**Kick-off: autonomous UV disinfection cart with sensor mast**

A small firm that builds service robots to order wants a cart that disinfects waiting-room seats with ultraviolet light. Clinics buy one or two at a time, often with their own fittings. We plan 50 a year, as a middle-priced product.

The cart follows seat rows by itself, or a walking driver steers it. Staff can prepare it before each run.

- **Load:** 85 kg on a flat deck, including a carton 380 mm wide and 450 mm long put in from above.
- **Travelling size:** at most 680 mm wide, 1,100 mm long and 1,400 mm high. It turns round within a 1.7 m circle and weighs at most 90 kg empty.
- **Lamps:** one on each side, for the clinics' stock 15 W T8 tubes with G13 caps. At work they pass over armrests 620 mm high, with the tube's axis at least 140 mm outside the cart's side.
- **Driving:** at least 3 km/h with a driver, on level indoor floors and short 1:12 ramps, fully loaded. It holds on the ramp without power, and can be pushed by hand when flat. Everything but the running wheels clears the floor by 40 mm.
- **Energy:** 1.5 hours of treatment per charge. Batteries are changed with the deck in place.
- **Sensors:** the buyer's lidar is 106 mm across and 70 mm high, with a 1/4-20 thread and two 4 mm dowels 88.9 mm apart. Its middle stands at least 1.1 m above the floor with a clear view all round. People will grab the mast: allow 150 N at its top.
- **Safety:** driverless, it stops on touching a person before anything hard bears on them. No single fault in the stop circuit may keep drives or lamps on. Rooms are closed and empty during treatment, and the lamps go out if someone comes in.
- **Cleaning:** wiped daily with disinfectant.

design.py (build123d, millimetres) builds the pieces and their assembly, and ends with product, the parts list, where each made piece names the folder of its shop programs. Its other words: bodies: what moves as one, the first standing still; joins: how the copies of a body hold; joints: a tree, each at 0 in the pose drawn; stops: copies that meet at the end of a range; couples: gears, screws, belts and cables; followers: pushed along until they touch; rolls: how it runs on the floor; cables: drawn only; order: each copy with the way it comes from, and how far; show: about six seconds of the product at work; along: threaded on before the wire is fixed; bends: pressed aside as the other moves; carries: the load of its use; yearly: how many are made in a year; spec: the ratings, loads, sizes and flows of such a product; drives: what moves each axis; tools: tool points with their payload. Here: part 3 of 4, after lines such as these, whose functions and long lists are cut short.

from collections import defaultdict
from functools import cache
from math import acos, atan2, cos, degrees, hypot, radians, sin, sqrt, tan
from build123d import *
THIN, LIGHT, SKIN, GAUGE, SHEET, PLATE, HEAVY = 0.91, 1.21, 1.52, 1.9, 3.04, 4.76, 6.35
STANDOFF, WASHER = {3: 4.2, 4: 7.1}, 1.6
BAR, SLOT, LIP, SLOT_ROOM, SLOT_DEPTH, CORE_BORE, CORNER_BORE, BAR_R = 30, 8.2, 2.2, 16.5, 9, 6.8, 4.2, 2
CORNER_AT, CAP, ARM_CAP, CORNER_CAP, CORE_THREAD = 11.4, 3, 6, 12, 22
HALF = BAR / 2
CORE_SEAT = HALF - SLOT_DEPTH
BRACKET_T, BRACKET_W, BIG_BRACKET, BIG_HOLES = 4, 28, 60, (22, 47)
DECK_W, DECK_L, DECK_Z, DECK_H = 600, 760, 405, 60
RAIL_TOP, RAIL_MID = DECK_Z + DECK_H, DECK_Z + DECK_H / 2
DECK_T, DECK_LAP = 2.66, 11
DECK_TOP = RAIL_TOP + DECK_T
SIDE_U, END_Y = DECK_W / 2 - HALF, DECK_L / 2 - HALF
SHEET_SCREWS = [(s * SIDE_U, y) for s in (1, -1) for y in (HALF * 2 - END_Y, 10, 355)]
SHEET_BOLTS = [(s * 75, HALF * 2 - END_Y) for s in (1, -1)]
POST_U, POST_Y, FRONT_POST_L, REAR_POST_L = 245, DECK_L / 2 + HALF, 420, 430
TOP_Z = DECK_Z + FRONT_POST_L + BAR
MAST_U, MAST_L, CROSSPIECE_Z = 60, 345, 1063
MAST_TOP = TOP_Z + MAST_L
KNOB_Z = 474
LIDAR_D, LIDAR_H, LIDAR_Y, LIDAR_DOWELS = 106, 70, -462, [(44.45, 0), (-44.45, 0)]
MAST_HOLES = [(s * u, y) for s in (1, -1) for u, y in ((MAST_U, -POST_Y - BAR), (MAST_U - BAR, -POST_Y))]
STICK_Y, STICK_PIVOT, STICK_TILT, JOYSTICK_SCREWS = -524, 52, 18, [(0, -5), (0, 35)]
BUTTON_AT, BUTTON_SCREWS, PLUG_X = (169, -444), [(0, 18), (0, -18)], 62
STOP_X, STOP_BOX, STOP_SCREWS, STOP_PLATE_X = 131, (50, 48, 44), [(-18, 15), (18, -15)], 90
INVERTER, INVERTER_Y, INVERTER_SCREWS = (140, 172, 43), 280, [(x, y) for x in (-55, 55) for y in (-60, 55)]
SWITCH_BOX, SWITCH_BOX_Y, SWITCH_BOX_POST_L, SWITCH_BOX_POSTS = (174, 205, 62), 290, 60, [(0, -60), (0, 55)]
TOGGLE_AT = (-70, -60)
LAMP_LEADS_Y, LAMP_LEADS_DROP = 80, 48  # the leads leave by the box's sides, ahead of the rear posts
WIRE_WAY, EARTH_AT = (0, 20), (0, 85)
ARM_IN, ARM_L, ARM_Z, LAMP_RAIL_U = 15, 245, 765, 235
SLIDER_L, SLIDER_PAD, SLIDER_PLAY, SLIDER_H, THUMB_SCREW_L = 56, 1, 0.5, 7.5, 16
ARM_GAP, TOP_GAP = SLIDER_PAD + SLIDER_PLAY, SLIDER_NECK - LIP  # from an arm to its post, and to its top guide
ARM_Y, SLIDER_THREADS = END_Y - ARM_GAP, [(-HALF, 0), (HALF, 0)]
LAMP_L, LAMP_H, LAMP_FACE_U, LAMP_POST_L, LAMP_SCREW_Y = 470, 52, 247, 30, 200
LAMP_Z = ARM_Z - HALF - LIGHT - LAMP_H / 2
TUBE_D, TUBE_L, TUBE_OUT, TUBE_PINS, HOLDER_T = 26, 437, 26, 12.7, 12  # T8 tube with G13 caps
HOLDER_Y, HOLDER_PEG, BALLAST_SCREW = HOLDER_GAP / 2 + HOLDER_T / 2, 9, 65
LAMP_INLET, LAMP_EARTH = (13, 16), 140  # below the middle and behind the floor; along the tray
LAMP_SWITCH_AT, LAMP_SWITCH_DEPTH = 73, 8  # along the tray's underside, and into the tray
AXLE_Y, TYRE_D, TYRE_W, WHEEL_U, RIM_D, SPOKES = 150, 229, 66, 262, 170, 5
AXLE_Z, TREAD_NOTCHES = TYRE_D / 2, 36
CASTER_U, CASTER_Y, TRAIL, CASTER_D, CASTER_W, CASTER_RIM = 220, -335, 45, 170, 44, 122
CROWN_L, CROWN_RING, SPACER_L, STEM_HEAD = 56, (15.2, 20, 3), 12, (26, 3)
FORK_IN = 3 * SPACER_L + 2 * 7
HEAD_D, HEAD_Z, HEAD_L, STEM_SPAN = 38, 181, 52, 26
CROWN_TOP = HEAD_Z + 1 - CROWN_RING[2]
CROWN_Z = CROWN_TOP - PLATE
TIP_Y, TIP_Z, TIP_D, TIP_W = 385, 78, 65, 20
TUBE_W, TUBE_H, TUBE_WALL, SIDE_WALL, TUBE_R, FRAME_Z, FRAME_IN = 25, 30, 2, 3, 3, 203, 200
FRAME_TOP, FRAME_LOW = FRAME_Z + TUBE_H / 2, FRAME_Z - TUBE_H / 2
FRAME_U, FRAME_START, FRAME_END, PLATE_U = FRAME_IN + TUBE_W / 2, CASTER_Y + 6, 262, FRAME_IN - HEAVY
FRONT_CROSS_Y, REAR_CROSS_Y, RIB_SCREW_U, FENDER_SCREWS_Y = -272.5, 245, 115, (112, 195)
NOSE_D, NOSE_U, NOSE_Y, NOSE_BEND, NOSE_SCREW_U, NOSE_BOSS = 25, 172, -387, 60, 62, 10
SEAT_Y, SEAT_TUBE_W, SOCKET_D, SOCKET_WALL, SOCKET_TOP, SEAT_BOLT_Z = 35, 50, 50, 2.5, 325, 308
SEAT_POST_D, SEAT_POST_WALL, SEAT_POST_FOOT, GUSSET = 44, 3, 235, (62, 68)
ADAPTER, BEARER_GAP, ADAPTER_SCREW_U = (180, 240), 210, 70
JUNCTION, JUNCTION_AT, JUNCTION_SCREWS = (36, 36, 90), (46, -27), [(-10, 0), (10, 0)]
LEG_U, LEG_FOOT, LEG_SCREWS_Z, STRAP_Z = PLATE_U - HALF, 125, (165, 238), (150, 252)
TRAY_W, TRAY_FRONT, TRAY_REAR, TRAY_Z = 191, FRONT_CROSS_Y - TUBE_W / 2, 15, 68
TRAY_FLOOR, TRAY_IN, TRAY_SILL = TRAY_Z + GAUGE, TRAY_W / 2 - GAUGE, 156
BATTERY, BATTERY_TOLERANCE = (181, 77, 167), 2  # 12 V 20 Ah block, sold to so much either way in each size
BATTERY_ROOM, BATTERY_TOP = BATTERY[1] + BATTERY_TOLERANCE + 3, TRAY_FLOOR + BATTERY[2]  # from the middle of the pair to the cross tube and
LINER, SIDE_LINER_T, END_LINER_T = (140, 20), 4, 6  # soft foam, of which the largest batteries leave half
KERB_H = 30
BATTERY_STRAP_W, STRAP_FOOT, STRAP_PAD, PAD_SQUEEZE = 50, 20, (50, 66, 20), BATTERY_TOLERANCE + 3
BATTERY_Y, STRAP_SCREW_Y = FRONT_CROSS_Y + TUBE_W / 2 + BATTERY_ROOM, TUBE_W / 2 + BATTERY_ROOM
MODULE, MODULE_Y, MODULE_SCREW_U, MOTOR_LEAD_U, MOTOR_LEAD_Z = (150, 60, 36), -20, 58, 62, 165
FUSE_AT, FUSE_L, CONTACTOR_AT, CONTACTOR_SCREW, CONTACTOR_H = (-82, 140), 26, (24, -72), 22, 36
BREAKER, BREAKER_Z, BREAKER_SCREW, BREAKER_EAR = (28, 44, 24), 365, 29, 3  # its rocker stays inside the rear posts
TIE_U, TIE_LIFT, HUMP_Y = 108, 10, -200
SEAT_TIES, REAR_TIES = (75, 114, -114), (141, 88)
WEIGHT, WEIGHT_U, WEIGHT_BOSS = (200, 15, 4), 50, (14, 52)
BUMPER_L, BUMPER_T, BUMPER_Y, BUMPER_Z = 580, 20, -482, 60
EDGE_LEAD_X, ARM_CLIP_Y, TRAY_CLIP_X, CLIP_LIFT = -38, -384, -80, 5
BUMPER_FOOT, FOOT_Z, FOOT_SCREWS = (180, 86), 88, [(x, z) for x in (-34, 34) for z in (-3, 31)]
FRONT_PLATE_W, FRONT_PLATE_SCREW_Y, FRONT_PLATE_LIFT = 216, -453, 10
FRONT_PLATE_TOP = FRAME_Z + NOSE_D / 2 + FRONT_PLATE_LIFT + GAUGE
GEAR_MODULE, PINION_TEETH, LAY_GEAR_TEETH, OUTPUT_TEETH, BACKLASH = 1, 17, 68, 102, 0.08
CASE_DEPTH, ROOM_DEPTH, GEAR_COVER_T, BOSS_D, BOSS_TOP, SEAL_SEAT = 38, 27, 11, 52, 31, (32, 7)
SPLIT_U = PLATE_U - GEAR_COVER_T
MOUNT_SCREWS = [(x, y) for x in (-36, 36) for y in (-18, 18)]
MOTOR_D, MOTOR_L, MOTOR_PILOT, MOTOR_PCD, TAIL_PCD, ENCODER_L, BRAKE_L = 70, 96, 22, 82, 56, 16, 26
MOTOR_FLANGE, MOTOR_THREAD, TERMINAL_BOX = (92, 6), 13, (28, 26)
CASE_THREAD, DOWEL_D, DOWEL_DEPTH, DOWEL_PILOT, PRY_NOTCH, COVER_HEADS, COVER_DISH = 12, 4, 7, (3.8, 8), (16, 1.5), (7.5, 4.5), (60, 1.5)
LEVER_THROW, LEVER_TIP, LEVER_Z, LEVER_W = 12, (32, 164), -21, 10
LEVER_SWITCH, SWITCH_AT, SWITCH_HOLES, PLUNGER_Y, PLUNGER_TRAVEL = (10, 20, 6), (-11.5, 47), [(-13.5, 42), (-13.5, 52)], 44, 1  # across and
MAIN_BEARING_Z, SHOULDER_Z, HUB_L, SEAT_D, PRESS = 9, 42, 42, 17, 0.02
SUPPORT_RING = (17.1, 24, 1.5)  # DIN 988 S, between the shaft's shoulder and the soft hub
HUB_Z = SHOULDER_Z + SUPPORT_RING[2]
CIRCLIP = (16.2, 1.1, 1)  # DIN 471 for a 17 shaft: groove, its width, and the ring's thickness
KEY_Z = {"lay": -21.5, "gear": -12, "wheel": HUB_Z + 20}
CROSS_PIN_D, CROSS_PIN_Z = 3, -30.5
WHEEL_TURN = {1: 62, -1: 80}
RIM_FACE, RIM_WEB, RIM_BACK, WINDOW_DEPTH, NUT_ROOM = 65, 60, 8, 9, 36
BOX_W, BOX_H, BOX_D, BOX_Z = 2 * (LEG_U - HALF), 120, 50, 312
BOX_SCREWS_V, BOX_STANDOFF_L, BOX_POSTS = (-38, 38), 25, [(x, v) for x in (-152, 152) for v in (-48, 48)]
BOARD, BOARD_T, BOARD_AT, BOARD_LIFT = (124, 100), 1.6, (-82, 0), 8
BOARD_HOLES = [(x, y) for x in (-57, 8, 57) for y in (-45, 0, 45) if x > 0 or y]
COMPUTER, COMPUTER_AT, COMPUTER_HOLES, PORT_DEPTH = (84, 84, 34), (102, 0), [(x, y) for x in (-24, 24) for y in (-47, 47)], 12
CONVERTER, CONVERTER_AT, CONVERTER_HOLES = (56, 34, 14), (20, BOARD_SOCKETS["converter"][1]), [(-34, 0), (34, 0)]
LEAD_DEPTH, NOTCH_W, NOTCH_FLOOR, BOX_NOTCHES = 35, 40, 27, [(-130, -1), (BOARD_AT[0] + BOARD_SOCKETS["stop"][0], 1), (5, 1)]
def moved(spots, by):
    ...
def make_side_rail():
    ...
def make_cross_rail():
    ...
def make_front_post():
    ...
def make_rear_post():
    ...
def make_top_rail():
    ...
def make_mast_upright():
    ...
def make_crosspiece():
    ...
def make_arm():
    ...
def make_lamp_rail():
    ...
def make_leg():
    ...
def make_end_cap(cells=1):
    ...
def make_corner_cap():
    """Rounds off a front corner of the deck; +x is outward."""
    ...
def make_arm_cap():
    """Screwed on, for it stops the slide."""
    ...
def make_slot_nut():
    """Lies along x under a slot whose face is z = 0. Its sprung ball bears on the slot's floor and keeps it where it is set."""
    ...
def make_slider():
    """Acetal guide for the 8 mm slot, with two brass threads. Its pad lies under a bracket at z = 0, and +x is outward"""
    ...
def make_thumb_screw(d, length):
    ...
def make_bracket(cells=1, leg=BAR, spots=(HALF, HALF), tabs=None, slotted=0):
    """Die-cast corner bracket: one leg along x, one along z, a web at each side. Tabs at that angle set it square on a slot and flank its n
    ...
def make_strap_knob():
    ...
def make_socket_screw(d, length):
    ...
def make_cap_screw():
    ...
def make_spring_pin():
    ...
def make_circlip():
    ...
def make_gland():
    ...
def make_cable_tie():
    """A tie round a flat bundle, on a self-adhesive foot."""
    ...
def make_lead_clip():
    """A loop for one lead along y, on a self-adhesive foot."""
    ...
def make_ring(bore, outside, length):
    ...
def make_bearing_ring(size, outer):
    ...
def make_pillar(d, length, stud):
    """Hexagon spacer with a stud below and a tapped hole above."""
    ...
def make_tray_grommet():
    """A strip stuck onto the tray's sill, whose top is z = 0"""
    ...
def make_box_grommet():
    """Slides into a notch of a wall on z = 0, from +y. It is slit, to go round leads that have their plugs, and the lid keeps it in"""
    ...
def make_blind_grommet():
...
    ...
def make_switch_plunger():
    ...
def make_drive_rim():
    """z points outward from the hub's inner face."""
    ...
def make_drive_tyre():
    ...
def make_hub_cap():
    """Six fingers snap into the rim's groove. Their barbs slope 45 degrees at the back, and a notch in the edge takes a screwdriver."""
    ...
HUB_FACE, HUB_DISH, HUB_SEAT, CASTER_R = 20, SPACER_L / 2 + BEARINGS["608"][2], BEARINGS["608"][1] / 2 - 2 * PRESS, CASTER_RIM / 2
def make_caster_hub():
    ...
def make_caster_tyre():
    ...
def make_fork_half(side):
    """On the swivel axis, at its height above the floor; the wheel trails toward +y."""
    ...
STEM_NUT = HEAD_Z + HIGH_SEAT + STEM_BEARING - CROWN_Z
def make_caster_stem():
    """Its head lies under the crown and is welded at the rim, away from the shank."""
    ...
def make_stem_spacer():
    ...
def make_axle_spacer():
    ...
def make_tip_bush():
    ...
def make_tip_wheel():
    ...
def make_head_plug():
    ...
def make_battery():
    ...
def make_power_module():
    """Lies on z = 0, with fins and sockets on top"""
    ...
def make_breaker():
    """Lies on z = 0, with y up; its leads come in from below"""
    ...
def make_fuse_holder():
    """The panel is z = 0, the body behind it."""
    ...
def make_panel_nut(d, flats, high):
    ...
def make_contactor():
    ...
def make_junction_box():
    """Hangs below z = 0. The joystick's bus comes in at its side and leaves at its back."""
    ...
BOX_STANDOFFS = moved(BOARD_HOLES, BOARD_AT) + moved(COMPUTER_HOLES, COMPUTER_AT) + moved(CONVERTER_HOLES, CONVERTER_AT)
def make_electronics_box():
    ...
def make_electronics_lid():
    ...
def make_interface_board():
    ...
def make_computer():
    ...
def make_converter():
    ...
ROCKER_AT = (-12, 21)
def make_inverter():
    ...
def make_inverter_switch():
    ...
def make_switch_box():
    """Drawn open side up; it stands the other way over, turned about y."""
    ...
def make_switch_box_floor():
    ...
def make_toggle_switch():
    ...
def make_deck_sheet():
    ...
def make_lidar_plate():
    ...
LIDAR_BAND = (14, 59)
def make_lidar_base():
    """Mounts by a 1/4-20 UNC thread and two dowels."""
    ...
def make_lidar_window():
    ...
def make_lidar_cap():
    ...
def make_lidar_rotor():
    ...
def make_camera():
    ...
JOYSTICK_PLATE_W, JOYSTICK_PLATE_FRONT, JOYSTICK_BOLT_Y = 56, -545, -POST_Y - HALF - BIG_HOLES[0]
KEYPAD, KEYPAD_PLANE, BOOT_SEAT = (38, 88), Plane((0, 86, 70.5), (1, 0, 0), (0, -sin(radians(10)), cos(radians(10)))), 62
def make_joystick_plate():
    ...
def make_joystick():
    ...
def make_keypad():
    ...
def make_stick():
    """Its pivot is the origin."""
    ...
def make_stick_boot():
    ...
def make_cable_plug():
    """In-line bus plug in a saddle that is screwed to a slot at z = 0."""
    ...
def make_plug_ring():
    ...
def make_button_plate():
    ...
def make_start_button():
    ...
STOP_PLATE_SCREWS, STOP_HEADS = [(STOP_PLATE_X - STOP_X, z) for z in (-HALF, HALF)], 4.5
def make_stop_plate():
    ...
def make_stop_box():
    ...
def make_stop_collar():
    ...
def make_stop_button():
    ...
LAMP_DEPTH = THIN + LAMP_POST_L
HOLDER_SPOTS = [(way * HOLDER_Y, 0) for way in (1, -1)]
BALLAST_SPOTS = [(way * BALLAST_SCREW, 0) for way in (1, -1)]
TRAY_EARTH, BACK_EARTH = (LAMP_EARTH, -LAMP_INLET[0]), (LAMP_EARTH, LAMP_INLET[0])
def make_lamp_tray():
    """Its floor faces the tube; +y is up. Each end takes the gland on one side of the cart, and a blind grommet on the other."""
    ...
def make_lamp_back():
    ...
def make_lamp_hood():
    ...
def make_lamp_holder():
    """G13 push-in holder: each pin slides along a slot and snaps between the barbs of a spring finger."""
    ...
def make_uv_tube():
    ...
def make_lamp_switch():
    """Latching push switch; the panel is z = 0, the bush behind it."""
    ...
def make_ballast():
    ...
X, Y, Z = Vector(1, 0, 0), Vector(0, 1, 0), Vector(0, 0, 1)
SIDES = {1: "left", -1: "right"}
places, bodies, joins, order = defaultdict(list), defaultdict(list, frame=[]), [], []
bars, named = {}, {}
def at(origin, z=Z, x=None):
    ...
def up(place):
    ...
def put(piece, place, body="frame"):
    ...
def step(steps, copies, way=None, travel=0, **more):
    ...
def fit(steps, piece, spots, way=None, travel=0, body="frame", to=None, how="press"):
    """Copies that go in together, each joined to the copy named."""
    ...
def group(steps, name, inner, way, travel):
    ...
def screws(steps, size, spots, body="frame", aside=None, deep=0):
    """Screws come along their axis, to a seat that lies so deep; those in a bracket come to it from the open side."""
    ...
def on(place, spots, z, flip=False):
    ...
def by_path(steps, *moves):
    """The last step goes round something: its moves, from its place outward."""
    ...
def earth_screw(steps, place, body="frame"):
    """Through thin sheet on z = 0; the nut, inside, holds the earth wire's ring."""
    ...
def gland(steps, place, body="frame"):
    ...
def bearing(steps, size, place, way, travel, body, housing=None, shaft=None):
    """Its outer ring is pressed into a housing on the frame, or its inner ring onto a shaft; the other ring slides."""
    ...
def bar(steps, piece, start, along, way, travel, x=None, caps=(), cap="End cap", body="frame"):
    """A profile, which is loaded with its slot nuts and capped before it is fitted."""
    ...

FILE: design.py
def slot_screws(steps, spots, normal, t, body="frame", aside=None):
    """M6 screws through t of metal into slot nuts; spots are (profile, point on its face)."""
    nuts = [put("Slot nut", at(point, normal, bars[copy][0]), body) for copy, point in spots]
    for (copy, _), nut in zip(spots, nuts):
        bars[copy][1].append(nut)
    screws(steps, "Button screw M6x12" if t > 3.5 else "Button screw M6x10", [at(Vector(point) + normal * t, normal) for _, point in spots], body, aside)


def bracket(steps, corner, first, second, piece="Bracket", body="frame"):
    """A bracket in the corner of two faces, each (profile, outward normal). It is set down on the first; a face without a profile is bolted later."""
    (a, na), (b, nb) = first, second
    copy = fit(steps, piece, at(corner, na, nb), na, 25, body)
    rows = [na.cross(nb) * v for v in ((-HALF, HALF) if piece == "Wide bracket" else (0,))]
    for host, normal, along in ((a, na, nb), (b, nb, na)):
        if host:
            slot_screws(steps, [(host, Vector(corner) + along * HALF + row) for row in rows], normal, BRACKET_T, body, along)
    return copy


def with_weld_nuts(piece, place, d, nuts, way, travel, welded_to=()):
    """A folded sheet, whose nuts are welded on at the bench before it is fitted."""
    inner = []
    sheet = fit(inner, piece, place, to=list(welded_to), how="weld")
    fit(inner, f"Weld nut M{d}", nuts, up(nuts[0]), 8, to=sheet, how="weld")
    group(order, piece.lower(), inner, way, travel)
    return sheet


def weld_chassis():
    """MIG welded in a jig and powder coated as one, with its threads masked. Tray and partition get their weld nuts first, while they are bare and open."""
    weld = lambda piece, place, way, travel, to: fit(order, piece, place, way, travel, to=to, how="weld")
    named["seat tube"] = seat = fit(order, "Seat tube", at((0, SEAT_Y, FRAME_Z), X, Y))
    tubes = {s: weld(f"Side tube {side}", at((s * FRAME_U, 0, FRAME_Z), Y, -X), s * X, 40, seat) for s, side in SIDES.items()}
    named["front tube"] = front = weld("Front cross tube", at((0, FRONT_CROSS_Y, FRAME_Z), X, Y), Z, 40, list(tubes.values()))
    plates = {s: weld("Side plate", at((min(s * PLATE_U, s * FRAME_IN), 0, 0), X, Y), Z, 170, tubes[s]) for s in SIDES}
    named["rear tube"] = weld("Rear cross tube", at((0, REAR_CROSS_Y, FRAME_Z), X, Y), Z, 45, list(plates.values()))
    weld("Weight boss", [at((s * WEIGHT_U, REAR_CROSS_Y, FRAME_TOP), -Z) for s in SIDES], Z, 60, named["rear tube"])
    nose = weld("Nose tube", at((0, 0, FRAME_Z)), -Y, 60, front)
    weld("Nose boss", [at((s * NOSE_SCREW_U, NOSE_Y, FRAME_Z - NOSE_D / 2)) for s in SIDES], Z, 30, nose)
    for s in SIDES:
        named["head", s] = weld("Head tube", at((s * CASTER_U, CASTER_Y, HEAD_Z)), Z, 50, tubes[s])
        weld("Leg strap", at((s * LEG_U, END_Y - HALF, 0), -Y, X), -s * X, 40, plates[s])
    weld("Seat socket", at((0, SEAT_Y, SEAT_BOLT_Z)), Z, 20, seat)
    weld("Nose boss", at((0, FRONT_CROSS_Y, FRAME_TOP), -Z), Z, 40, front)
    nuts = on(at((0, TRAY_FRONT + GAUGE, FOOT_Z), Y, -X), FOOT_SCREWS, 0)
    named["tray"] = tray = with_weld_nuts("Battery tray", at((0, TRAY_Y, TRAY_Z)), 6, nuts, -Z, 40, [front])
    named["tray sides"] = {s: weld("Tray side", at((min(s * TRAY_IN, s * TRAY_W / 2), 0, 0), X, Y), s * X, 30, [tray, front, seat]) for s in SIDES}
    named["kerb"] = weld("Tray kerb", at((0, BATTERY_Y - BATTERY_ROOM, TRAY_FLOOR), -Y, X), None, 0, [tray, *named["tray sides"].values()])
    by_path(order, Y * 40, Z * 160)
    nuts = [at((0, BATTERY_Y + STRAP_SCREW_Y, FRAME_TOP - GAUGE), -Z)]
    named["partition"] = with_weld_nuts("Tray partition", at((0, BATTERY_Y + BATTERY_ROOM, TRAY_FLOOR), Y, -X), 5, nuts, Z, 160, [tray, *named["tray sides"].values()])
    for s in SIDES:
        fit(order, "Frame plug", at((s * FRAME_U, FRAME_END, FRAME_Z), Y, X), Y, 15, to=tubes[s])


def fill_tray():
    contactor, module = at((*CONTACTOR_AT, TRAY_FLOOR)), at((0, MODULE_Y, TRAY_FLOOR))
    fit(order, "Contactor", contactor)
    by_path(order, Y * 35, Z * 160)
    screws(order, "Button screw M4x8", on(contactor, CONTACTOR_SCREWS, -GAUGE, True))
    fit(order, "Power module", module, Z, 160)
    screws(order, "Button screw M5x10", on(module, MODULE_SCREWS, -GAUGE, True))
    for s in SIDES:
        wall = at((s * TRAY_IN, *FUSE_AT), s * X)
        fit(order, "Fuse holder", wall)
        by_path(order, -s * X * 20, Y * 30, Z * 100)
        fit(order, "Panel nut", wall * Pos(0, 0, GAUGE), s * X, 20)
    walls = [("Tray liner", named["tray sides"][s], (s * TRAY_IN, BATTERY_Y, FRAME_LOW - LINER[1]), -s * X) for s in SIDES]
    ends = [("kerb", -1, TRAY_FLOOR + KERB_H / 2), ("partition", 1, TRAY_FLOOR + KERB_H / 2), ("front tube", -1, FRAME_Z), ("partition", 1, FRAME_Z)]
    walls += [("End liner", named[name], (0, BATTERY_Y + way * BATTERY_ROOM, z), -way * Y) for name, way, z in ends]
    for liner, wall, point, inward in walls:
        fit(order, liner, at(point, inward), to=wall, how="glue")
        by_path(order, inward * 10, Z * 160)
    fit(order, "Tray grommet", at((0, TRAY_REAR - GAUGE / 2, TRAY_SILL)), Z, 10, to=named["tray"], how="glue")
    for tube, y, ties in ((named["seat tube"], SEAT_Y, SEAT_TIES), (named["rear tube"], REAR_CROSS_Y, REAR_TIES)):
        fit(order, "Cable tie", [at((x, y, FRAME_LOW), -Z) for x in ties], -Z, 8, to=tube, how="glue")
    fit(order, "Cable tie", at((-TRAY_W / 2, BATTERY_Y, FRAME_LOW - 18), -X, Z), -X, 20, to=named["tray sides"][-1], how="glue")


def fit_batteries():
    """They go in and out at the right, between the side tube and the deck. No lead crosses that way but their own link."""
    way_out = Z * (FRAME_TOP + 1 - TRAY_FLOOR), -X * 420
    for way in (-1, 1):
        fit(order, "Battery", at((0, BATTERY_Y + way * BATTERY[1] / 2, TRAY_FLOOR), Z, -way * X))
        by_path(order, *way_out)
    inner, feet = [], at((0, BATTERY_Y, FRAME_TOP))
    strap = fit(inner, "Battery strap", feet)
    fit(inner, "Battery pad", on(feet, [(0, way * BATTERY[1] / 2) for way in (-1, 1)], STRAP_H - STRAP_PAD[2]), -Z, 30, to=strap, how="glue")
    group(order, "battery strap", inner, None, 0)
    by_path(order, Z * 40, -X * 420)
    screws(order, "Thumb screw M5x16", on(feet, [(0, way * STRAP_SCREW_Y) for way in (1, -1)], SHEET))  # long enough to catch before the pads are squeezed


def meshed(centre, teeth, turn, other, other_teeth):
    """The turn of a gear that meshes with the one at centre."""
    line = degrees(atan2(other[1] - centre[1], other[0] - centre[0]))
    return line + 180 - ((180 - teeth * (line - turn)) % 360) / other_teeth


def gear_unit(s):
    return at((s * SPLIT_U, AXLE_Y, AXLE_Z), s * X, s * Y)

def build_gearmotor(s):
    side, unit, out, steps = SIDES[s], gear_unit(s), s * X, []
    axle, motor, lay = lobes(s)
    lay_turn = meshed(axle, OUTPUT_TEETH, WHEEL_TURN[s], lay, PINION_TEETH)
    rotor_turn = meshed(lay, LAY_GEAR_TEETH, lay_turn, motor, PINION_TEETH)
    shaft_at, lay_at, rotor_at = (unit * Location(c, a) for c, a in ((axle, WHEEL_TURN[s]), (lay, lay_turn), (motor, rotor_turn)))
    wheel_body, lay_body, rotor_body = f"{side} wheel", f"{side} layshaft", f"{side} rotor"
    case = fit(steps, f"Gear case {side}", unit)
    fit(steps, "Dowel", on(unit, case_dowels(s), -6), out, 10, to=case)

    # Each shaft takes its gear and both bearings on the press; the two then slide into the case in mesh.
    train, shafts = [], []
    for shaft, key, gear, place, body, (inward, outward, z) in (("Layshaft", "lay", "Lay gear", lay_at, lay_body, ("6000", "6000", 0)),
                                                                ("Wheel shaft", "gear", "Output gear", shaft_at, wheel_body, ("6001", "6004", MAIN_BEARING_Z))):
        inner = []
        shafts.append(fit(inner, shaft, place, body=body))
        fit(inner, f"{key.title()} key", place * Pos(key_floor(key), 0, KEY_Z[key]), place.x_axis.direction, 8, body, shafts[-1])
        fit(inner, gear, place, -out, 40, body, shafts[-1])
        if body == wheel_body:
            fit(inner, "Circlip", place * Pos(0, 0, OUTPUT_HUB - CIRCLIP[2]), -out, 16, body, shafts[-1], "snap")
        bearing(inner, inward, place * Pos(0, 0, INNER_END), -out, 12, body, shaft=shafts[-1])
        bearing(inner, outward, place * Pos(0, 0, z), out, 100, body, shaft=shafts[-1])
        group(train, f"{side} {shaft.lower()}", inner, (shaft_at.position - lay_at.position).normalized() if train else None, 35)
    group(steps, f"{side} gear train", train, out, 45)
    cover = fit(steps, f"Gear cover {side}", unit, out, 110)
    screws(steps, "Socket screw M4x16", on(unit, case_screws(s), GEAR_COVER_T - COVER_HEADS[1]))
    fit(steps, "Shaft seal", unit * Pos(0, 0, BOSS_TOP - SEAL_SEAT[1]), out, 85, to=cover)
    screws(steps, "Button screw M6x10", on(unit, [motor], GEAR_COVER_T - COVER_DISH[1]))  # grease plug

    # The motor goes on and comes off with the case shut.
    inner, face = [], unit * Pos(*motor, -CASE_DEPTH)
    rotor = put("Motor rotor", rotor_at * Pos(0, 0, -CASE_DEPTH), rotor_body)
    step(inner, [put("Motor stator", face), rotor])
    for fixed, turning, z in (("Encoder", "Code disc", -MOTOR_L), ("Brake", "Brake disc", -MOTOR_L - ENCODER_L)):
        parts = [put(fixed, face * Pos(0, 0, z)), put(turning, face * Pos(0, 0, z), rotor_body)]
        joins.append([parts[1], rotor, "press"])
        step(inner, parts, -out, 35)
    lever = at((face * Pos(0, 0, z + LEVER_Z)).position, X, Y)
    parts.append(put("Freewheel lever", lever, f"{side} lever"))
    screws(inner, "Socket screw M4x50", on(face, TAIL_SCREWS, z - BRAKE_L, True))
    named["switch", s] = switch = lever * Rot(0, 0, LEVER_THROW / 2)
    step(inner, [put("Lever switch", switch), put("Switch plunger", switch, f"{side} plunger")], -out, 15)
    screws(inner, "Socket screw M2x10", on(switch, SWITCH_HOLES, -s * LEVER_SWITCH[2] / 2, s > 0))
    pinion = fit(inner, "Pinion", rotor_at, out, 25, rotor_body)
    fit(inner, "Spring pin", rotor_at * Location((-7, 0, CROSS_PIN_Z), (0, 90, 0)), rotor_at.x_axis.direction, 16, rotor_body, [pinion, rotor])
    group(steps, f"{side} motor", inner, -out, 30)
    screws(steps, "Socket screw M5x16", on(face, motor_screws(), -MOTOR_FLANGE[1], True))
    group(order, f"{side} gearmotor", steps, -Z, 200)
    screws(order, "Socket screw M6x16", on(unit, MOUNT_SCREWS, GEAR_COVER_T + HEAVY))
    named["shaft", s] = shafts[1], shaft_at


def fit_drive_wheel(s):
    body, out, inner = f"{SIDES[s]} wheel", s * X, []
    shaft, place = named["shaft", s]
    hub = place * Pos(0, 0, HUB_Z)
    fit(order, "Support ring", place * Pos(0, 0, SHOULDER_Z), out, 65, body)
    fit(order, "Wheel key", place * Pos(key_floor("wheel"), 0, KEY_Z["wheel"]), place.x_axis.direction, 8, body, shaft)
    rim = fit(inner, "Drive rim", hub, body=body)
    tyre = fit(inner, "Drive tyre", place * Pos(0, 0, WHEEL_U - SPLIT_U), out, 70, body, rim)
    joins.append([tyre, rim, "glue"])  # polyurethane adhesive on the bare, knurled bed: at 0.2 MPa it carries 440 N m, nine times the brake's torque
    group(order, body, inner, out, 90)
    fit(order, "Washer M12", hub * Pos(0, 0, HUB_L), out, 30, body)
    fit(order, "Locknut M12", hub * Pos(0, 0, HUB_L + 2.5), out, 30, body)
    fit(order, "Hub cap", hub * Pos(0, 0, RIM_WEB), out, 15, body, rim, "snap")


def fit_caster(s):
    swivel, roller = f"{SIDES[s]} fork", f"{SIDES[s]} caster"
    axis = at((s * CASTER_U, CASTER_Y, 0))
    axle = at((s * CASTER_U, CASTER_Y + TRAIL, CASTER_D / 2), s * X)
    steps, inner = [], []
    fork = [fit(steps, "Fork half left", axis, body=swivel)]
    fork.append(fit(steps, "Fork half right", axis, -X, 20, swivel, fork[0], "weld"))
    fit(steps, "Caster stem", axis * Pos(0, 0, CROWN_Z), -Z, 60, swivel, fork, "weld")
    fit(steps, "Crown ring", axis * Pos(0, 0, CROWN_TOP), Z, 60, swivel)
    hub = fit(inner, "Caster hub", axle, body=roller)
    fit(inner, "Caster tyre", axle, s * X, 50, roller, hub)
    for way in (-1, 1):
        place = axle * Pos(0, 0, way * HUB_DISH if way < 0 else SPACER_L / 2)
        step(inner, [put("Bearing 608 outer ring", place, roller), put("Bearing 608 inner ring", place, swivel)], way * s * X, 20)
        joins.append([inner[-1]["put"][0], hub, "press"])
        if way < 0:
            fit(inner, "Axle spacer", axle * Pos(0, 0, -SPACER_L / 2), s * X, 30, swivel)
    fit(inner, "Axle spacer", axle * Pos(0, 0, HUB_DISH), s * X, 15, swivel)
    fit(inner, "Axle spacer", axle * Pos(0, 0, -FORK_IN / 2), -s * X, 15, swivel)
    group(steps, roller, inner, -Z, 120)
    screws(steps, "Button screw M8x70", [axle * Pos(0, 0, FORK_IN / 2 + PLATE)], swivel)
    fit(steps, "Locknut M8", on(axle, [(0, 0)], -FORK_IN / 2 - PLATE, True), -s * X, 15, swivel)
    bearing(order, "6002", axis * Pos(0, 0, HEAD_Z + 1), -Z, 15, swivel, named["head", s])
    fit(order, "Stem spacer", axis * Pos(0, 0, HEAD_Z + LOW_SEAT), Z, 50, swivel)
    bearing(order, "6002", axis * Pos(0, 0, HEAD_Z + HIGH_SEAT), Z, 30, swivel, named["head", s])
    group(order, swivel, steps, -Z, 60)
    fit(order, "Stem nut", axis * Pos(0, 0, CROWN_Z + STEM_NUT), Z, 25, swivel)
    fit(order, "Head plug", axis * Pos(0, 0, HEAD_Z + HEAD_L), Z, 12, to=named["head", s])


def fit_bumper():
    inner, foot_at = [], at((0, TRAY_FRONT, FOOT_Z), -Y, X)
    foot = fit(inner, "Bumper foot", foot_at)
    arms = fit(inner, "Bumper arm", [at((s * NOSE_SCREW_U, 0, BUMPER_Z), Y, -X) for s in SIDES], -Y, 20, to=foot, how="weld")
    tube = fit(inner, "Bumper tube", at((0, BUMPER_Y, BUMPER_Z), X, Y), -Y, 20, to=arms, how="weld")
    for s in SIDES:
        fit(inner, "Bumper plug", at((s * BUMPER_L / 2, BUMPER_Y, BUMPER_Z), s * X, Y), s * X, 15, to=tube)
    face = at((0, BUMPER_Y - BUMPER_T / 2, BUMPER_Z), X, -Y)
    rail = put("Edge rail", face)
    step(inner, [rail, put("Safety edge", face)], -Y, 30)
    joins.append([rail, tube, "glue"])
    group(order, "bumper", inner, -Y, 60)
    screws(order, "Button screw M6x12", on(foot_at, FOOT_SCREWS, PLATE))
    fit(order, "Lead clip", at((-NOSE_SCREW_U, ARM_CLIP_Y, BUMPER_Z + TUBE_H / 2)), Z, 10, to=arms[1], how="glue")
    fit(order, "Lead clip", at((TRAY_CLIP_X, TRAY_FRONT, FRAME_LOW - TIE_LIFT), -Y, Z), -Y, 15, to=named["tray"], how="glue")
    floor = at((0, 0, 0))
    low, high = ([(s * NOSE_SCREW_U, y) for s in SIDES] for y in (FRONT_PLATE_SCREW_Y, NOSE_Y))
    with_weld_nuts("Front plate", floor, 5, on(floor, low, BUMPER_Z + TUBE_H / 2 + GAUGE), -Y, 90)
    screws(order, "Button screw M5x8", on(floor, low, BUMPER_Z + TUBE_H / 2 - TUBE_WALL, True), deep=TUBE_H)
    screws(order, "Button screw M5x10", on(floor, high, FRONT_PLATE_TOP))


def fit_tail(s):
    named["leg", s] = leg = bar(order, "Leg", (s * LEG_U, END_Y, LEG_FOOT), Z, Y, 60, caps=[0])
    slot_screws(order, [(leg, (s * LEG_U, END_Y - HALF, z)) for z in LEG_SCREWS_Z], -Y, PLATE)
    if s > 0:
        fit(order, "Breaker", at((LEG_U, DECK_L / 2, BREAKER_Z), Y, -X), Y, 20)
        slot_screws(order, [(leg, (LEG_U, DECK_L / 2, BREAKER_Z + way * BREAKER_SCREW)) for way in (1, -1)], Y, BREAKER_EAR)
    axle = at((s * FRAME_IN, TIP_Y, TIP_Z), s * X)
    fit(order, "Washer M8", axle, s * X, 30)
    fit(order, "Tip bush", axle * Pos(0, 0, WASHER), s * X, 30)
    fit(order, "Tip wheel", axle * Pos(0, 0, WASHER + 0.25), s * X, 30, f"{SIDES[s]} tip wheel")
    fit(order, "Washer M8", axle * Pos(0, 0, WASHER + TIP_W + 0.5), s * X, 30)
    screws(order, "Button screw M8x40", [axle * Pos(0, 0, 2 * WASHER + TIP_W + 0.5)])
    fit(order, "Locknut M8", on(axle, [(0, 0)], -HEAVY, True), -s * X, 20)


def fit_weights():
    """Fitted last, from below, once the cart has been weighed. Fewer plates take shorter screws, 10 mm longer than their stack, for the shank of these can't enter the bosses."""
    _, t, count = WEIGHT
    top = FRAME_TOP - WEIGHT_BOSS[1]
    for k in range(1, count + 1):
        fit(order, "Weight plate", at((0, REAR_CROSS_Y, top - k * t)), -Z, 80)
    screws(order, "Button screw M8x70", on(at((0, REAR_CROSS_Y, top - count * t)), [(s * WEIGHT_U, 0) for s in SIDES], 0, True))


def fit_cover():
    """It slides in from the front, under the deck and between the fenders."""
    inner, floor, spots = [], at((0, 0, 0)), []
    cover = fit(inner, "Cover", floor)
    ribs = {"Front rib": [(s * RIB_SCREW_U, FRONT_CROSS_Y) for s in SIDES], **{f"Cover foot {side}": [(s * RIB_SCREW_U, REAR_CROSS_Y)] for s, side in SIDES.items()}}
    for rib, feet in ribs.items():
        fit(inner, "Insert M5", on(floor, feet, FRAME_TOP, True), -Z, 12, to=fit(inner, rib, floor, -Z, 80, to=cover, how="glue"))
        spots += feet
    for side in SIDES.values():
        fit(inner, f"Accent {side}", floor, Z, 50, to=cover, how="glue")
    group(order, "cover", inner, None, 0)
    by_path(order, (0, -80, 16), -Y * 170, Z * 30, -Y * 600)
    screws(order, "Button screw M5x10", on(floor, spots, FRAME_TOP - TUBE_WALL, True), deep=TUBE_H)


def fit_fender(s):
    inner, floor, feet = [], at((0, 0, 0)), [(s * FRAME_U, y) for y in FENDER_SCREWS_Y]
    fit(inner, "Insert M5", on(floor, feet, FRAME_TOP, True), -Z, 12, to=fit(inner, f"Fender {SIDES[s]}", floor))
    group(order, f"{SIDES[s]} fender", inner, s * X, 100)
    screws(order, "Button screw M5x10", on(floor, feet, FRAME_TOP - SIDE_WALL, True), deep=TUBE_H)


def build_deck():
    steps, inside = [], SIDE_U - HALF
    rows = {-END_Y: Y, SEAT_Y - BEARER_GAP / 2: -Y, SEAT_Y + BEARER_GAP / 2: Y, END_Y: -Y}
    rails = {s: bar(steps, "Side rail", (s * SIDE_U, CAP - DECK_L / 2, RAIL_MID), Y, s * X, 40, X, [1], "Wide end cap") for s in SIDES}
    for s, rail in rails.items():
        fit(steps, "Corner cap", at((s * SIDE_U, CAP - DECK_L / 2, RAIL_MID), -Y, s * X), -Y, 10, to=rail)
    cross = {y: bar(steps, "Cross rail", (-inside, y, RAIL_MID), X, Z, 70, Y) for y in rows}
    named["front rail"], named["rear rail"] = cross[-END_Y], cross[END_Y]
    for y, normal in rows.items():
        for s in SIDES:
            bracket(steps, Vector(s * inside, y, RAIL_MID) + normal * HALF, (cross[y], normal), (rails[s], -s * X), "Wide bracket")
    for x, y in SHEET_BOLTS:
        bracket(steps, (x, y - HALF, RAIL_TOP), (cross[-END_Y], Y), (None, -Z), "Deck bracket")

    for y in (SEAT_Y - BEARER_GAP / 2, SEAT_Y + BEARER_GAP / 2):
        fit(steps, "Cable tie", [at((s * TIE_U, y, DECK_Z), -Z) for s in SIDES], -Z, 20, to=cross[y], how="glue")

    inner, under = [], at((0, SEAT_Y, DECK_Z - PLATE))
    plate = fit(inner, "Adapter plate", under)
    post = fit(inner, "Seat post", at((0, SEAT_Y, SEAT_BOLT_Z)), -Z, 20, to=plate, how="weld")
    for way in (X, Y, -X, -Y):
        normal = way.cross(Z)
        fit(inner, "Gusset", at(under.position + way * SEAT_POST_D / 2 - normal * PLATE / 2, normal, way), way, 70, to=[plate, post], how="weld")
    fit(inner, "Junction box", on(under, [JUNCTION_AT], 0), -Z, 90)
    screws(inner, "Button screw M4x12", on(under, moved(JUNCTION_SCREWS, JUNCTION_AT), PLATE))
    group(steps, "seat post", inner, -Z, 30)
    slot_screws(steps, [(cross[SEAT_Y + y], (x, SEAT_Y + y, DECK_Z)) for x, y in ADAPTER_SCREWS], -Z, PLATE)

    inner, base = [], at((0, INVERTER_Y, DECK_TOP))
    floor = at((0, SWITCH_BOX_Y, DECK_TOP + INVERTER[2]))
    lid = floor * Location((0, 0, LIGHT + SWITCH_BOX_POST_L + THIN), (0, 180, 0))
    sheet = fit(inner, "Deck sheet", at((0, 0, RAIL_TOP)))
    fit(inner, "Cable tie", [at((s * TIE_U, HUMP_Y, RAIL_TOP), -Z) for s in SIDES], -Z, 20, to=sheet, how="glue")
    step(inner, [put("Inverter", base), put("Inverter switch", at((ROCKER_AT[0], INVERTER_Y - INVERTER[1] / 2, DECK_TOP + ROCKER_AT[1]), -Y, X))], Z, 20)
    screws(inner, "Button screw M4x10", on(base, INVERTER_SCREWS, -DECK_T, True))
    fit(inner, "Switch box floor", floor, Z, 20)
    fit(inner, "Box pillar", on(floor, SWITCH_BOX_POSTS, LIGHT), Z, 15)
    top = []
    fit(top, "Switch box", lid)
    for piece, way in (("Toggle switch", -Z), ("Toggle nut", Z)):
        fit(top, piece, on(floor, [TOGGLE_AT], LIGHT + SWITCH_BOX_POST_L + THIN), way, 20)
    earth_screw(top, lid * Pos(*EARTH_AT))
    for s in SIDES:
        gland(top, at((s * SWITCH_BOX[0] / 2, SWITCH_BOX_Y + LAMP_LEADS_Y, lid.position.Z - LAMP_LEADS_DROP), s * X))
    group(inner, "switch box", top, Z, 70)
    screws(inner, "Button screw M4x8", on(floor, SWITCH_BOX_POSTS, LIGHT + SWITCH_BOX_POST_L + THIN))
    group(steps, "deck sheet", inner, Z, 30)
    slot_screws(steps, [(rails[1 if x > 0 else -1], (x, y, RAIL_TOP)) for x, y in SHEET_SCREWS], Z, DECK_T)
    screws(steps, "Button screw M6x16", on(at((0, 0, DECK_TOP)), SHEET_BOLTS, 0))
    fit(steps, "Locknut M6", on(at((0, 0, RAIL_TOP)), SHEET_BOLTS, -BRACKET_T, True))
    by_path(steps, -Z * 10, Y * 30)

    group(order, "deck", steps, Z, 180)
    bolt = at((0, SEAT_Y, SEAT_BOLT_Z), -X)
    screws(order, "Socket screw M8x60", [bolt * Pos(0, 0, SOCKET_D / 2)])  # a pin in shear: its locknut is only run up snug
    fit(order, "Locknut M8", on(bolt, [(0, 0)], -SOCKET_D / 2, True), X, 20)
    for s in SIDES:
        bracket(order, (s * (LEG_U - HALF), END_Y, DECK_Z), (cross[END_Y], -Z), (named["leg", s], -s * X))


def fit_electronics():
    inner, box_at = [], at((0, END_Y - HALF, BOX_Z), Y, -X)
    box = fit(inner, "Electronics box", box_at)
    fit(inner, "Standoff M3", on(box_at, BOX_STANDOFFS, 0), -Y, 12, to=box)
    fit(inner, "Standoff M4", on(box_at, BOX_POSTS, 0), -Y, 30, to=box)
    fit(inner, "Lid pillar", on(box_at, BOX_POSTS, BOX_STANDOFF_L), Y, 40)
    group(order, "electronics box", inner, Y, 70)
    for s in SIDES:
        slot_screws(order, [(named["leg", s], (s * BOX_W / 2, END_Y, BOX_Z + v)) for v in BOX_SCREWS_V], -s * X, SKIN)
    for piece, spot, spots, t in (("Interface board", BOARD_AT, BOARD_HOLES, BOARD_T), ("Converter", CONVERTER_AT, CONVERTER_HOLES, 2), ("Computer", COMPUTER_AT, COMPUTER_HOLES, 2)):
        fit(order, piece, on(box_at, [spot], BOARD_LIFT), Y, 50)
        screws(order, "Button screw M3x6", on(box_at, moved(spots, spot), BOARD_LIFT + t))
    fit(order, "Box grommet", [box_at * Location((x, way * BOX_H / 2, 0), (90, 90 - 90 * way, 0)) for x, way in BOX_NOTCHES], Y, 30)
    fit(order, "Electronics lid", on(box_at, [(0, 0)], BOX_D), Y, 20)
    screws(order, "Button screw M4x8", on(box_at, BOX_POSTS, BOX_D + SKIN))


def erect_frame():
    face, under = -DECK_L / 2, TOP_Z - BAR
    front = {x: bar(order, "Front post", (x, -POST_Y, DECK_Z), Z, -Y, 40) for x in (POST_U, 0, -POST_U)}
    corners = [(s * POST_U, -s) for s in SIDES] + [(0, s) for s in SIDES]
    for x, way in corners:
        bracket(order, (x + way * HALF, face, RAIL_MID), (named["front rail"], -Y), (front[x], way * X), "Wide bracket")
    named["top rail"] = top = bar(order, "Top rail", (-POST_U - HALF, -POST_Y, TOP_Z - HALF), X, Z, 40, Y, (0, 1))
    for x, way in corners:
        bracket(order, (x + way * HALF, -POST_Y, under), (top, -Z), (front[x], way * X))
    for s in SIDES:
        rear = bar(order, "Rear post", (s * POST_U, POST_Y, DECK_Z), Z, Y, 40, caps=[1])
        bracket(order, (s * (POST_U - HALF), -face, RAIL_MID), (named["rear rail"], Y), (rear, -s * X), "Wide bracket")
        named["posts", s] = {-1: front[s * POST_U], 1: rear}
        for way, post in named["posts", s].items():
            point = (s * (POST_U + HALF), way * POST_Y, KNOB_Z)
            bars[post][1].append(put("Slot nut", at(point, s * X, Z)))
            fit(order, "Strap knob", at(point, s * X), s * X, 12)
    named["centre post"] = front[0]


def erect_mast():
    steps, inside, floor = [], MAST_U - HALF, at((0, 0, MAST_TOP))
    piece = bar(steps, "Crosspiece", (-inside, -POST_Y, CROSSPIECE_Z), X, Z, 40, Y)
    uprights = {s: bar(steps, "Mast upright", (s * MAST_U, -POST_Y, TOP_Z), Z, s * X, 40) for s in SIDES}
    fit(steps, "Camera", at((0, -POST_Y, CROSSPIECE_Z + HALF)), Z, 20)
    screws(steps, "Socket screw M6x30", [at((0, -POST_Y, CROSSPIECE_Z - CORE_SEAT), -Z)], deep=SLOT_DEPTH)
    for s, upright in uprights.items():
        bracket(steps, (s * inside, -POST_Y, CROSSPIECE_Z - HALF), (upright, -s * X), (piece, -Z))
        bracket(steps, (s * inside, -POST_Y, MAST_TOP), (upright, -s * X), (None, -Z))
        bracket(steps, (s * MAST_U, -POST_Y - HALF, MAST_TOP), (upright, -Y), (None, -Z))
    fit(steps, "Lidar plate", floor, Z, 20)
    for x, y in MAST_HOLES:
        screws(steps, "Button screw M6x16", on(floor, [(x, y)], -BRACKET_T, True), aside=-Y if abs(x) == MAST_U else X * -x / abs(x))
    fit(steps, "Locknut M6", on(floor, MAST_HOLES, SHEET), Z, 15)
    base = at((0, LIDAR_Y, MAST_TOP + SHEET))
    step(steps, [put("Lidar base", base), put("Lidar window", base * Pos(0, 0, LIDAR_BAND[0])), put("Lidar cap", base), put("Lidar rotor", base, "lidar rotor")], Z, 20)
    fit(steps, "Lidar screw", on(base, [(0, 0)], -SHEET, True), -Z, 15)
    group(order, "mast", steps, Z, 30)
    screws(order, "Socket screw M8x40", [at((s * MAST_U, -POST_Y, TOP_Z - HALF - CORE_SEAT), -Z) for s in SIDES], deep=SLOT_DEPTH)
    for s, upright in uprights.items():
        bracket(order, (s * (MAST_U + HALF), -POST_Y, TOP_Z), (named["top rail"], Z), (upright, s * X))


def fit_controls():
    top, floor, face = named["top rail"], at((0, 0, TOP_Z)), -POST_Y - HALF
    fit(order, "Large bracket", at((0, face, TOP_Z), -Z, -Y), -Y, 70)
    slot_screws(order, [(named["centre post"], (0, face, TOP_Z - BIG_HOLES[1]))], -Y, BRACKET_T)
    fit(order, "Joystick plate", floor, Z, 20)
    slot_screws(order, [(top, (0, -POST_Y, TOP_Z))], Z, PLATE)
    screws(order, "Button screw M6x20", on(floor, [(0, JOYSTICK_BOLT_Y)], -BRACKET_T, True))
    fit(order, "Locknut M6", on(floor, [(0, JOYSTICK_BOLT_Y)], PLATE), Z, 15)
    base = at((0, STICK_Y, TOP_Z + PLATE))
    step(order, [put("Joystick", base), put("Keypad", base * KEYPAD_PLANE.location), put("Stick boot", base * Pos(0, 0, BOOT_SEAT)), put("Stick", base * Pos(0, 0, STICK_PIVOT), "stick")], -Y, 200)
    screws(order, "Button screw M5x12", on(base, JOYSTICK_SCREWS, -PLATE, True))
    fit(order, "Button plate", at((BUTTON_AT[0], 0, TOP_Z)), Z, 20)
    slot_screws(order, [(top, (BUTTON_AT[0], -POST_Y, TOP_Z))], Z, PLATE)
    button = at((*BUTTON_AT, TOP_Z + PLATE))
    fit(order, "Start button", button, Z, 20)
    screws(order, "Button screw M4x12", on(button, BUTTON_SCREWS, -PLATE, True))
    saddle = at((PLUG_X, face, TOP_Z - HALF), -Y, X)
    step(order, [put("Cable plug", saddle), put("Plug ring", saddle * Location((45, 0, 11), (0, 90, 0)))], -Y, 30)
    slot_screws(order, [(top, saddle.position)], -Y, SHEET)
    stop = at((STOP_X, -DECK_L / 2, RAIL_MID), -Y, X)
    fit(order, "Stop plate", stop, -Y, 40)
    slot_screws(order, [(named["front rail"], place.position) for place in on(stop, STOP_PLATE_SCREWS, 0)], -Y, PLATE)
    front = stop * Pos(0, 0, PLATE + STOP_BOX[2])
    step(order, [put("Stop box", stop * Pos(0, 0, PLATE)), put("Stop collar", front), put("Stop button", front)], -Y, 40)
    screws(order, "Socket screw M4x45", on(front, STOP_SCREWS, -STOP_HEADS))


def fit_lamp(s):
    body, out, steps = f"{SIDES[s]} lamp", s * X, []
    rail = bar(steps, "Lamp rail", (s * LAMP_RAIL_U, HALF - ARM_Y, ARM_Z), Y, Z, 40, body=body)
    arms = {way: bar(steps, "Arm", (s * ARM_IN, way * ARM_Y, ARM_Z), out, way * Y, 40, caps=(0, 1), cap="Arm cap", body=body) for way in (-1, 1)}
    for way, arm in arms.items():
        bracket(steps, (s * (LAMP_RAIL_U - HALF), way * (ARM_Y - HALF), ARM_Z), (arm, -way * Y), (rail, -out), body=body)
    inner, tray = [], at((s * LAMP_FACE_U, 0, LAMP_Z), -out, -s * Y)
    fit(inner, "Lamp tray", tray, body=body)
    front_end, rear_end = (at((s * (LAMP_FACE_U - LAMP_INLET[1]), way * LAMP_L / 2, LAMP_Z - LAMP_INLET[0]), way * Y) for way in (-1, 1))
    gland(inner, rear_end, body)
    fit(inner, "Blind grommet", front_end * Location((0, 0, 0), (180, 0, 0)), -Y, 8, body)
    earth_screw(inner, tray * Pos(*TRAY_EARTH), body)
    named["lamp switch", s] = switch = tray * Location((LAMP_SWITCH_AT, -LAMP_H / 2, LAMP_INLET[1]), (90, 0, 0))
    fit(inner, "Lamp switch", switch, -Z, 12, body)
    fit(inner, "Panel nut", on(switch, [(0, 0)], -THIN, True), Z, 12, body)
    holders = fit(inner, "Lamp holder", [at((s * LAMP_FACE_U, way * HOLDER_Y, LAMP_Z), out, -way * Y) for way in (1, -1)], out, 15, body)
    fit(inner, "Lamp pillar", on(tray, HOLDER_SPOTS, THIN), -out, 40, body)
    fit(inner, "Ballast", on(tray, [(0, 0)], THIN), -out, 35, body)
    screws(inner, "Button screw M3x6", on(tray, BALLAST_SPOTS, 0, True), body)
    fit(steps, "Lamp hood", at((0, 0, ARM_Z - HALF), Z, out), -Z, 30, body)
    group(steps, f"{body} tray", inner, -Z, 40)
    slot_screws(steps, [(rail, (s * LAMP_RAIL_U, way * LAMP_SCREW_Y, ARM_Z - HALF)) for way in (1, -1)], -Z, LIGHT + THIN, body)
    fit(steps, "Blind grommet", [at((s * LAMP_RAIL_U, way * LAMP_SCREW_Y, LAMP_Z - LAMP_H / 2)) for way in (1, -1)], -Z, 8, body)
    inner = []
    fit(inner, "Lamp back", on(tray, [(0, 0)], LAMP_DEPTH), body=body)
    earth_screw(inner, *on(tray, [BACK_EARTH], LAMP_DEPTH + THIN, True), body)
    group(steps, f"{body} back", inner, -out, 20)
    screws(steps, "Button screw M3x6", on(tray, HOLDER_SPOTS, LAMP_DEPTH + THIN), body)
    group(order, body, steps, out, 300)
    for way, arm in arms.items():
        # Each guide holds a slider in one of the arm's slots. The thumb screw runs in the upper slider, and clamps the slot's lips against it.
        post, inboard = named["posts", s][way], s * (POST_U - HALF)
        top, flank = at((inboard, way * ARM_Y, ARM_Z + HALF + TOP_GAP), Z, out), at((inboard, way * DECK_L / 2, ARM_Z), way * Y, out)
        sliders = [put("Slider", place) for place in (top, flank)]
        bars[arm][1].extend(sliders)
        bracket(order, (s * POST_U, way * DECK_L / 2, top.position.Z), (None, Z), (post, -way * Y), "Top guide")
        screws(order, "Button screw M6x12", on(top, SLIDER_THREADS[1:], BRACKET_T), aside=-way * Y)
        bracket(order, flank.position, (None, way * Y), (post, -out), "Side guide")
        screws(order, "Button screw M6x12", on(flank, SLIDER_THREADS[:1], BRACKET_T), aside=-out)
        clamp = fit(order, "Thumb screw M6x16", on(top, SLIDER_THREADS[:1], THUMB_SCREW_L - TOP_GAP - SLOT_DEPTH), Z, 14)
    named["slide", s] = [*clamp, arm], [named[arm][1], sliders[0]], [named[arm][0], sliders[0]]
    fit(order, "UV tube", at((s * (LAMP_FACE_U + TUBE_OUT), 0, LAMP_Z), Y, X), -Z, 40, body, holders, "snap")


weld_chassis()
fill_tray()
fit_bumper()
for side in SIDES:
    build_gearmotor(side)
    fit_tail(side)
    fit_fender(side)
    fit_caster(side)
    fit_drive_wheel(side)
build_deck()
fit_electronics()
erect_frame()
erect_mast()
fit_controls()
for side in SIDES:
    fit_lamp(side)
fit_batteries()
fit_cover()
fit_weights()


def copies(piece, shape):
    return [place * shape for place in places[piece]]


if __name__ == "__main__":
    assembly = Compound(children=[
        *copies("Seat tube", make_seat_tube()),  # Seat tube
        *copies("Front cross tube", make_front_cross_tube()),  # Front cross tube
        *copies("Rear cross tube", make_rear_cross_tube()),  # Rear cross tube
        *copies("Nose tube", make_nose_tube()),  # Nose tube
        *copies("Head tube", make_head_tube()),  # Head tube
        *copies("Leg strap", make_leg_strap()),  # Leg strap
        *copies("Seat socket", make_seat_socket()),  # Seat socket
        *copies("Battery tray", make_battery_tray()),  # Battery tray
        *copies("Tray side", make_tray_side()),  # Tray side
        *copies("Tray partition", make_tray_partition()),  # Tray partition
        *copies("Tray kerb", make_tray_kerb()),  # Tray kerb
        *copies("Weight plate", make_weight_plate()),  # Weight plate
        *copies("Battery strap", make_battery_strap()),  # Battery strap
        *copies("Bumper foot", make_bumper_foot()),  # Bumper foot
        *copies("Bumper arm", make_bumper_arm()),  # Bumper arm
        *copies("Bumper tube", make_bumper_tube()),  # Bumper tube
        *copies("Adapter plate", make_adapter_plate()),  # Adapter plate
        *copies("Seat post", make_seat_post()),  # Seat post
        *copies("Gusset", make_gusset()),  # Gusset
        *copies("Side tube left", make_side_tube(1)),  # Side tube left
        *copies("Fork half left", make_fork_half(1)),  # Fork half left
        *copies("Side tube right", make_side_tube(-1)),  # Side tube right
        *copies("Fork half right", make_fork_half(-1)),  # Fork half right
        *copies("Caster stem", make_caster_stem()),  # Caster stem
        *copies("Side plate", make_side_plate()),  # Side plate
        *copies("Front plate", make_front_plate()),  # Front plate
        *copies("Battery pad", make_battery_pad()),  # Battery pad
        *copies("Gear case left", make_gear_case(1)),  # Gear case left
        *copies("Gear cover left", make_gear_cover(1)),  # Gear cover left
        *copies("Gear case right", make_gear_case(-1)),  # Gear case right
        *copies("Gear cover right", make_gear_cover(-1)),  # Gear cover right

        *copies("Pinion", make_pinion()),  # Pinion
        *copies("Layshaft", make_layshaft()),  # Layshaft
        *copies("Lay gear", make_lay_gear()),  # Lay gear
        *copies("Output gear", make_output_gear()),  # Output gear
        *copies("Wheel shaft", make_wheel_shaft()),  # Wheel shaft
        *copies("Drive rim", make_drive_rim()),  # Drive rim
        *copies("Hub cap", make_hub_cap()),  # Hub cap
        *copies("Caster hub", make_caster_hub()),  # Caster hub
        *copies("Tip wheel", make_tip_wheel()),  # Tip wheel
        *copies("Stem spacer", make_stem_spacer()),  # Stem spacer
        *copies("Axle spacer", make_axle_spacer()),  # Axle spacer
        *copies("Tip bush", make_tip_bush()),  # Tip bush
        *copies("Cover", make_cover()),  # Cover
        *copies("Front rib", make_front_rib()),  # Front rib
        *copies("Cover foot left", make_cover_foot(1)),  # Cover foot left
        *copies("Accent left", make_accent(1)),  # Accent left
        *copies("Fender left", make_fender(1)),  # Fender left
        *copies("Cover foot right", make_cover_foot(-1)),  # Cover foot right
        *copies("Accent right", make_accent(-1)),  # Accent right
        *copies("Fender right", make_fender(-1)),  # Fender right
        *copies("Side rail", make_side_rail()),  # Side rail
        *copies("Cross rail", make_cross_rail()),  # Cross rail
        *copies("Front post", make_front_post()),  # Front post
        *copies("Rear post", make_rear_post()),  # Rear post
        *copies("Top rail", make_top_rail()),  # Top rail
        *copies("Crosspiece", make_crosspiece()),  # Crosspiece
        *copies("Lamp rail", make_lamp_rail()),  # Lamp rail
        *copies("Leg", make_leg()),  # Leg
        *copies("Mast upright", make_mast_upright()),  # Mast upright
        *copies("Arm", make_arm()),  # Arm
        *copies("Deck sheet", make_deck_sheet()),  # Deck sheet
        *copies("Lidar plate", make_lidar_plate()),  # Lidar plate
        *copies("Joystick plate", make_joystick_plate()),  # Joystick plate
        *copies("Button plate", make_button_plate()),  # Button plate
        *copies("Stop plate", make_stop_plate()),  # Stop plate
        *copies("Electronics box", make_electronics_box()),  # Electronics box
        *copies("Electronics lid", make_electronics_lid()),  # Electronics lid
        *copies("Lamp back", make_lamp_back()),  # Lamp back
        *copies("Lamp hood", make_lamp_hood()),  # Lamp hood
        *copies("Lamp tray", make_lamp_tray()),  # Lamp tray
        *copies("Switch box", make_switch_box()),  # Switch box
        *copies("Switch box floor", make_switch_box_floor()),  # Switch box floor
        *copies("Interface board", make_interface_board()),  # Interface board
        *copies("Motor stator", make_motor_stator()),  # Motor stator
        *copies("Motor rotor", make_motor_rotor()),  # Motor rotor
        *copies("Encoder", make_encoder()),  # Encoder
        *copies("Code disc", make_code_disc()),  # Code disc
        *copies("Brake", make_brake()),  # Brake
        *copies("Brake disc", make_brake_disc()),  # Brake disc
        *copies("Freewheel lever", make_freewheel_lever()),  # Freewheel lever
        *copies("Lever switch", make_lever_switch()),  # Lever switch
        *copies("Switch plunger", make_switch_plunger()),  # Switch plunger
        *copies("Bearing 608 outer ring", make_bearing_ring("608", True)),  # Bearing 608 outer ring
        *copies("Bearing 608 inner ring", make_bearing_ring("608", False)),  # Bearing 608 inner ring
        *copies("Bearing 6000 outer ring", make_bearing_ring("6000", True)),  # Bearing 6000 outer ring
        *copies("Bearing 6000 inner ring", make_bearing_ring("6000", False)),  # Bearing 6000 inner ring
        *copies("Bearing 6001 outer ring", make_bearing_ring("6001", True)),  # Bearing 6001 outer ring
        *copies("Bearing 6001 inner ring", make_bearing_ring("6001", False)),  # Bearing 6001 inner ring
        *copies("Bearing 6002 outer ring", make_bearing_ring("6002", True)),  # Bearing 6002 outer ring
        *copies("Bearing 6002 inner ring", make_bearing_ring("6002", False)),  # Bearing 6002 inner ring
        *copies("Bearing 6004 outer ring", make_bearing_ring("6004", True)),  # Bearing 6004 outer ring
        *copies("Bearing 6004 inner ring", make_bearing_ring("6004", False)),  # Bearing 6004 inner ring
        *copies("Shaft seal", make_shaft_seal()),  # Shaft seal
        *copies("Lay key", make_key("lay")),  # Lay key
        *copies("Gear key", make_key("gear")),  # Gear key
        *copies("Wheel key", make_key("wheel")),  # Wheel key
        *copies("Drive tyre", make_drive_tyre()),  # Drive tyre
        *copies("Caster tyre", make_caster_tyre()),  # Caster tyre
        *copies("Battery", make_battery()),  # Battery
        *copies("Power module", make_power_module()),  # Power module
        *copies("Breaker", make_breaker()),  # Breaker
        *copies("Fuse holder", make_fuse_holder()),  # Fuse holder
        *copies("Panel nut", make_panel_nut(12, 15, 3)),  # Panel nut
        *copies("Contactor", make_contactor()),  # Contactor
        *copies("Safety edge", make_safety_edge()),  # Safety edge
        *copies("Edge rail", make_edge_rail()),  # Edge rail
        *copies("Junction box", make_junction_box()),  # Junction box
        *copies("Computer", make_computer()),  # Computer
        *copies("Converter", make_converter()),  # Converter
        *copies("Inverter", make_inverter()),  # Inverter
        *copies("Inverter switch", make_inverter_switch()),  # Inverter switch
        *copies("Toggle switch", make_toggle_switch()),  # Toggle switch
        *copies("Toggle nut", make_panel_nut(6, 9, 2)),  # Toggle nut
        *copies("Lidar base", make_lidar_base()),  # Lidar base
        *copies("Lidar window", make_lidar_window()),  # Lidar window
        *copies("Lidar cap", make_lidar_cap()),  # Lidar cap
        *copies("Lidar rotor", make_lidar_rotor()),  # Lidar rotor
        *copies("Lidar screw", make_socket_screw(6.35, 9.5)),  # Lidar screw
        *copies("Camera", make_camera()),  # Camera
        *copies("Joystick", make_joystick()),  # Joystick
        *copies("Keypad", make_keypad()),  # Keypad
        *copies("Stick", make_stick()),  # Stick
        *copies("Stick boot", make_stick_boot()),  # Stick boot
        *copies("Cable plug", make_cable_plug()),  # Cable plug
        *copies("Plug ring", make_plug_ring()),  # Plug ring
        *copies("Start button", make_start_button()),  # Start button
        *copies("Stop box", make_stop_box()),  # Stop box
        *copies("Stop collar", make_stop_collar()),  # Stop collar
        *copies("Stop button", make_stop_button()),  # Stop button
        *copies("Lamp holder", make_lamp_holder()),  # Lamp holder
        *copies("UV tube", make_uv_tube()),  # UV tube
        *copies("Ballast", make_ballast()),  # Ballast
        *copies("Lamp switch", make_lamp_switch()),  # Lamp switch
        *copies("Bracket", make_bracket(tabs=0)),  # Bracket
        *copies("Wide bracket", make_bracket(2, tabs=0)),  # Wide bracket
        *copies("Deck bracket", make_bracket(tabs=90)),  # Deck bracket
        *copies("Top guide", make_bracket(spots=(HALF + ARM_GAP, HALF), slotted=3)),  # Top guide
        *copies("Side guide", make_bracket()),  # Side guide
        *copies("Large bracket", make_bracket(1, BIG_BRACKET, BIG_HOLES)),  # Large bracket
        *copies("Slot nut", make_slot_nut()),  # Slot nut
        *copies("Slider", make_slider()),  # Slider
        *copies("Thumb screw M5x16", make_thumb_screw(5, THUMB_SCREW_L)),  # Thumb screw M5x16
        *copies("Thumb screw M6x16", make_thumb_screw(6, THUMB_SCREW_L)),  # Thumb screw M6x16
        *copies("End cap", make_end_cap()),  # End cap
        *copies("Wide end cap", make_end_cap(2)),  # Wide end cap
        *copies("Corner cap", make_corner_cap()),  # Corner cap
        *copies("Arm cap", make_arm_cap()),  # Arm cap
        *copies("Cap screw", make_cap_screw()),  # Cap screw
        *copies("Strap knob", make_strap_knob()),  # Strap knob
        *copies("Frame plug", make_tube_plug(TUBE_W, SIDE_WALL)),  # Frame plug
        *copies("Bumper plug", make_tube_plug(BUMPER_T)),  # Bumper plug
        *copies("Head plug", make_head_plug()),  # Head plug
        *copies("Tray liner", make_tray_liner(SIDE_LINER_T)),  # Tray liner
        *copies("End liner", make_tray_liner(END_LINER_T)),  # End liner
        *copies("Tray grommet", make_tray_grommet()),  # Tray grommet
        *copies("Box grommet", make_box_grommet()),  # Box grommet
        *copies("Blind grommet", make_blind_grommet()),  # Blind grommet
        *copies("Gland", make_gland()),  # Gland
        *copies("Gland nut", make_panel_nut(12, 15, 3)),  # Gland nut
        *copies("Cable tie", make_cable_tie()),  # Cable tie
        *copies("Lead clip", make_lead_clip()),  # Lead clip
        *copies("Nose boss", make_ring(5, NOSE_BOSS, NOSE_D + FRONT_PLATE_LIFT)),  # Nose boss
        *copies("Weight boss", make_ring(8, *WEIGHT_BOSS)),  # Weight boss
        *copies("Crown ring", make_ring(*CROWN_RING)),  # Crown ring
        *copies("Support ring", make_ring(*SUPPORT_RING)),  # Support ring
        *copies("Circlip", make_circlip()),  # Circlip
        *copies("Spring pin", make_spring_pin()),  # Spring pin
        *copies("Lid pillar", make_pillar(4, BOX_D - BOX_STANDOFF_L, 8)),  # Lid pillar
        *copies("Lamp pillar", make_pillar(3, LAMP_POST_L, 8)),  # Lamp pillar
        *copies("Box pillar", make_pillar(4, SWITCH_BOX_POST_L, 8)),  # Box pillar
        *copies("Standoff M3", make_ring(3, STANDOFF[3], BOARD_LIFT)),  # Standoff M3
        *copies("Standoff M4", make_ring(4, STANDOFF[4], BOX_STANDOFF_L)),  # Standoff M4
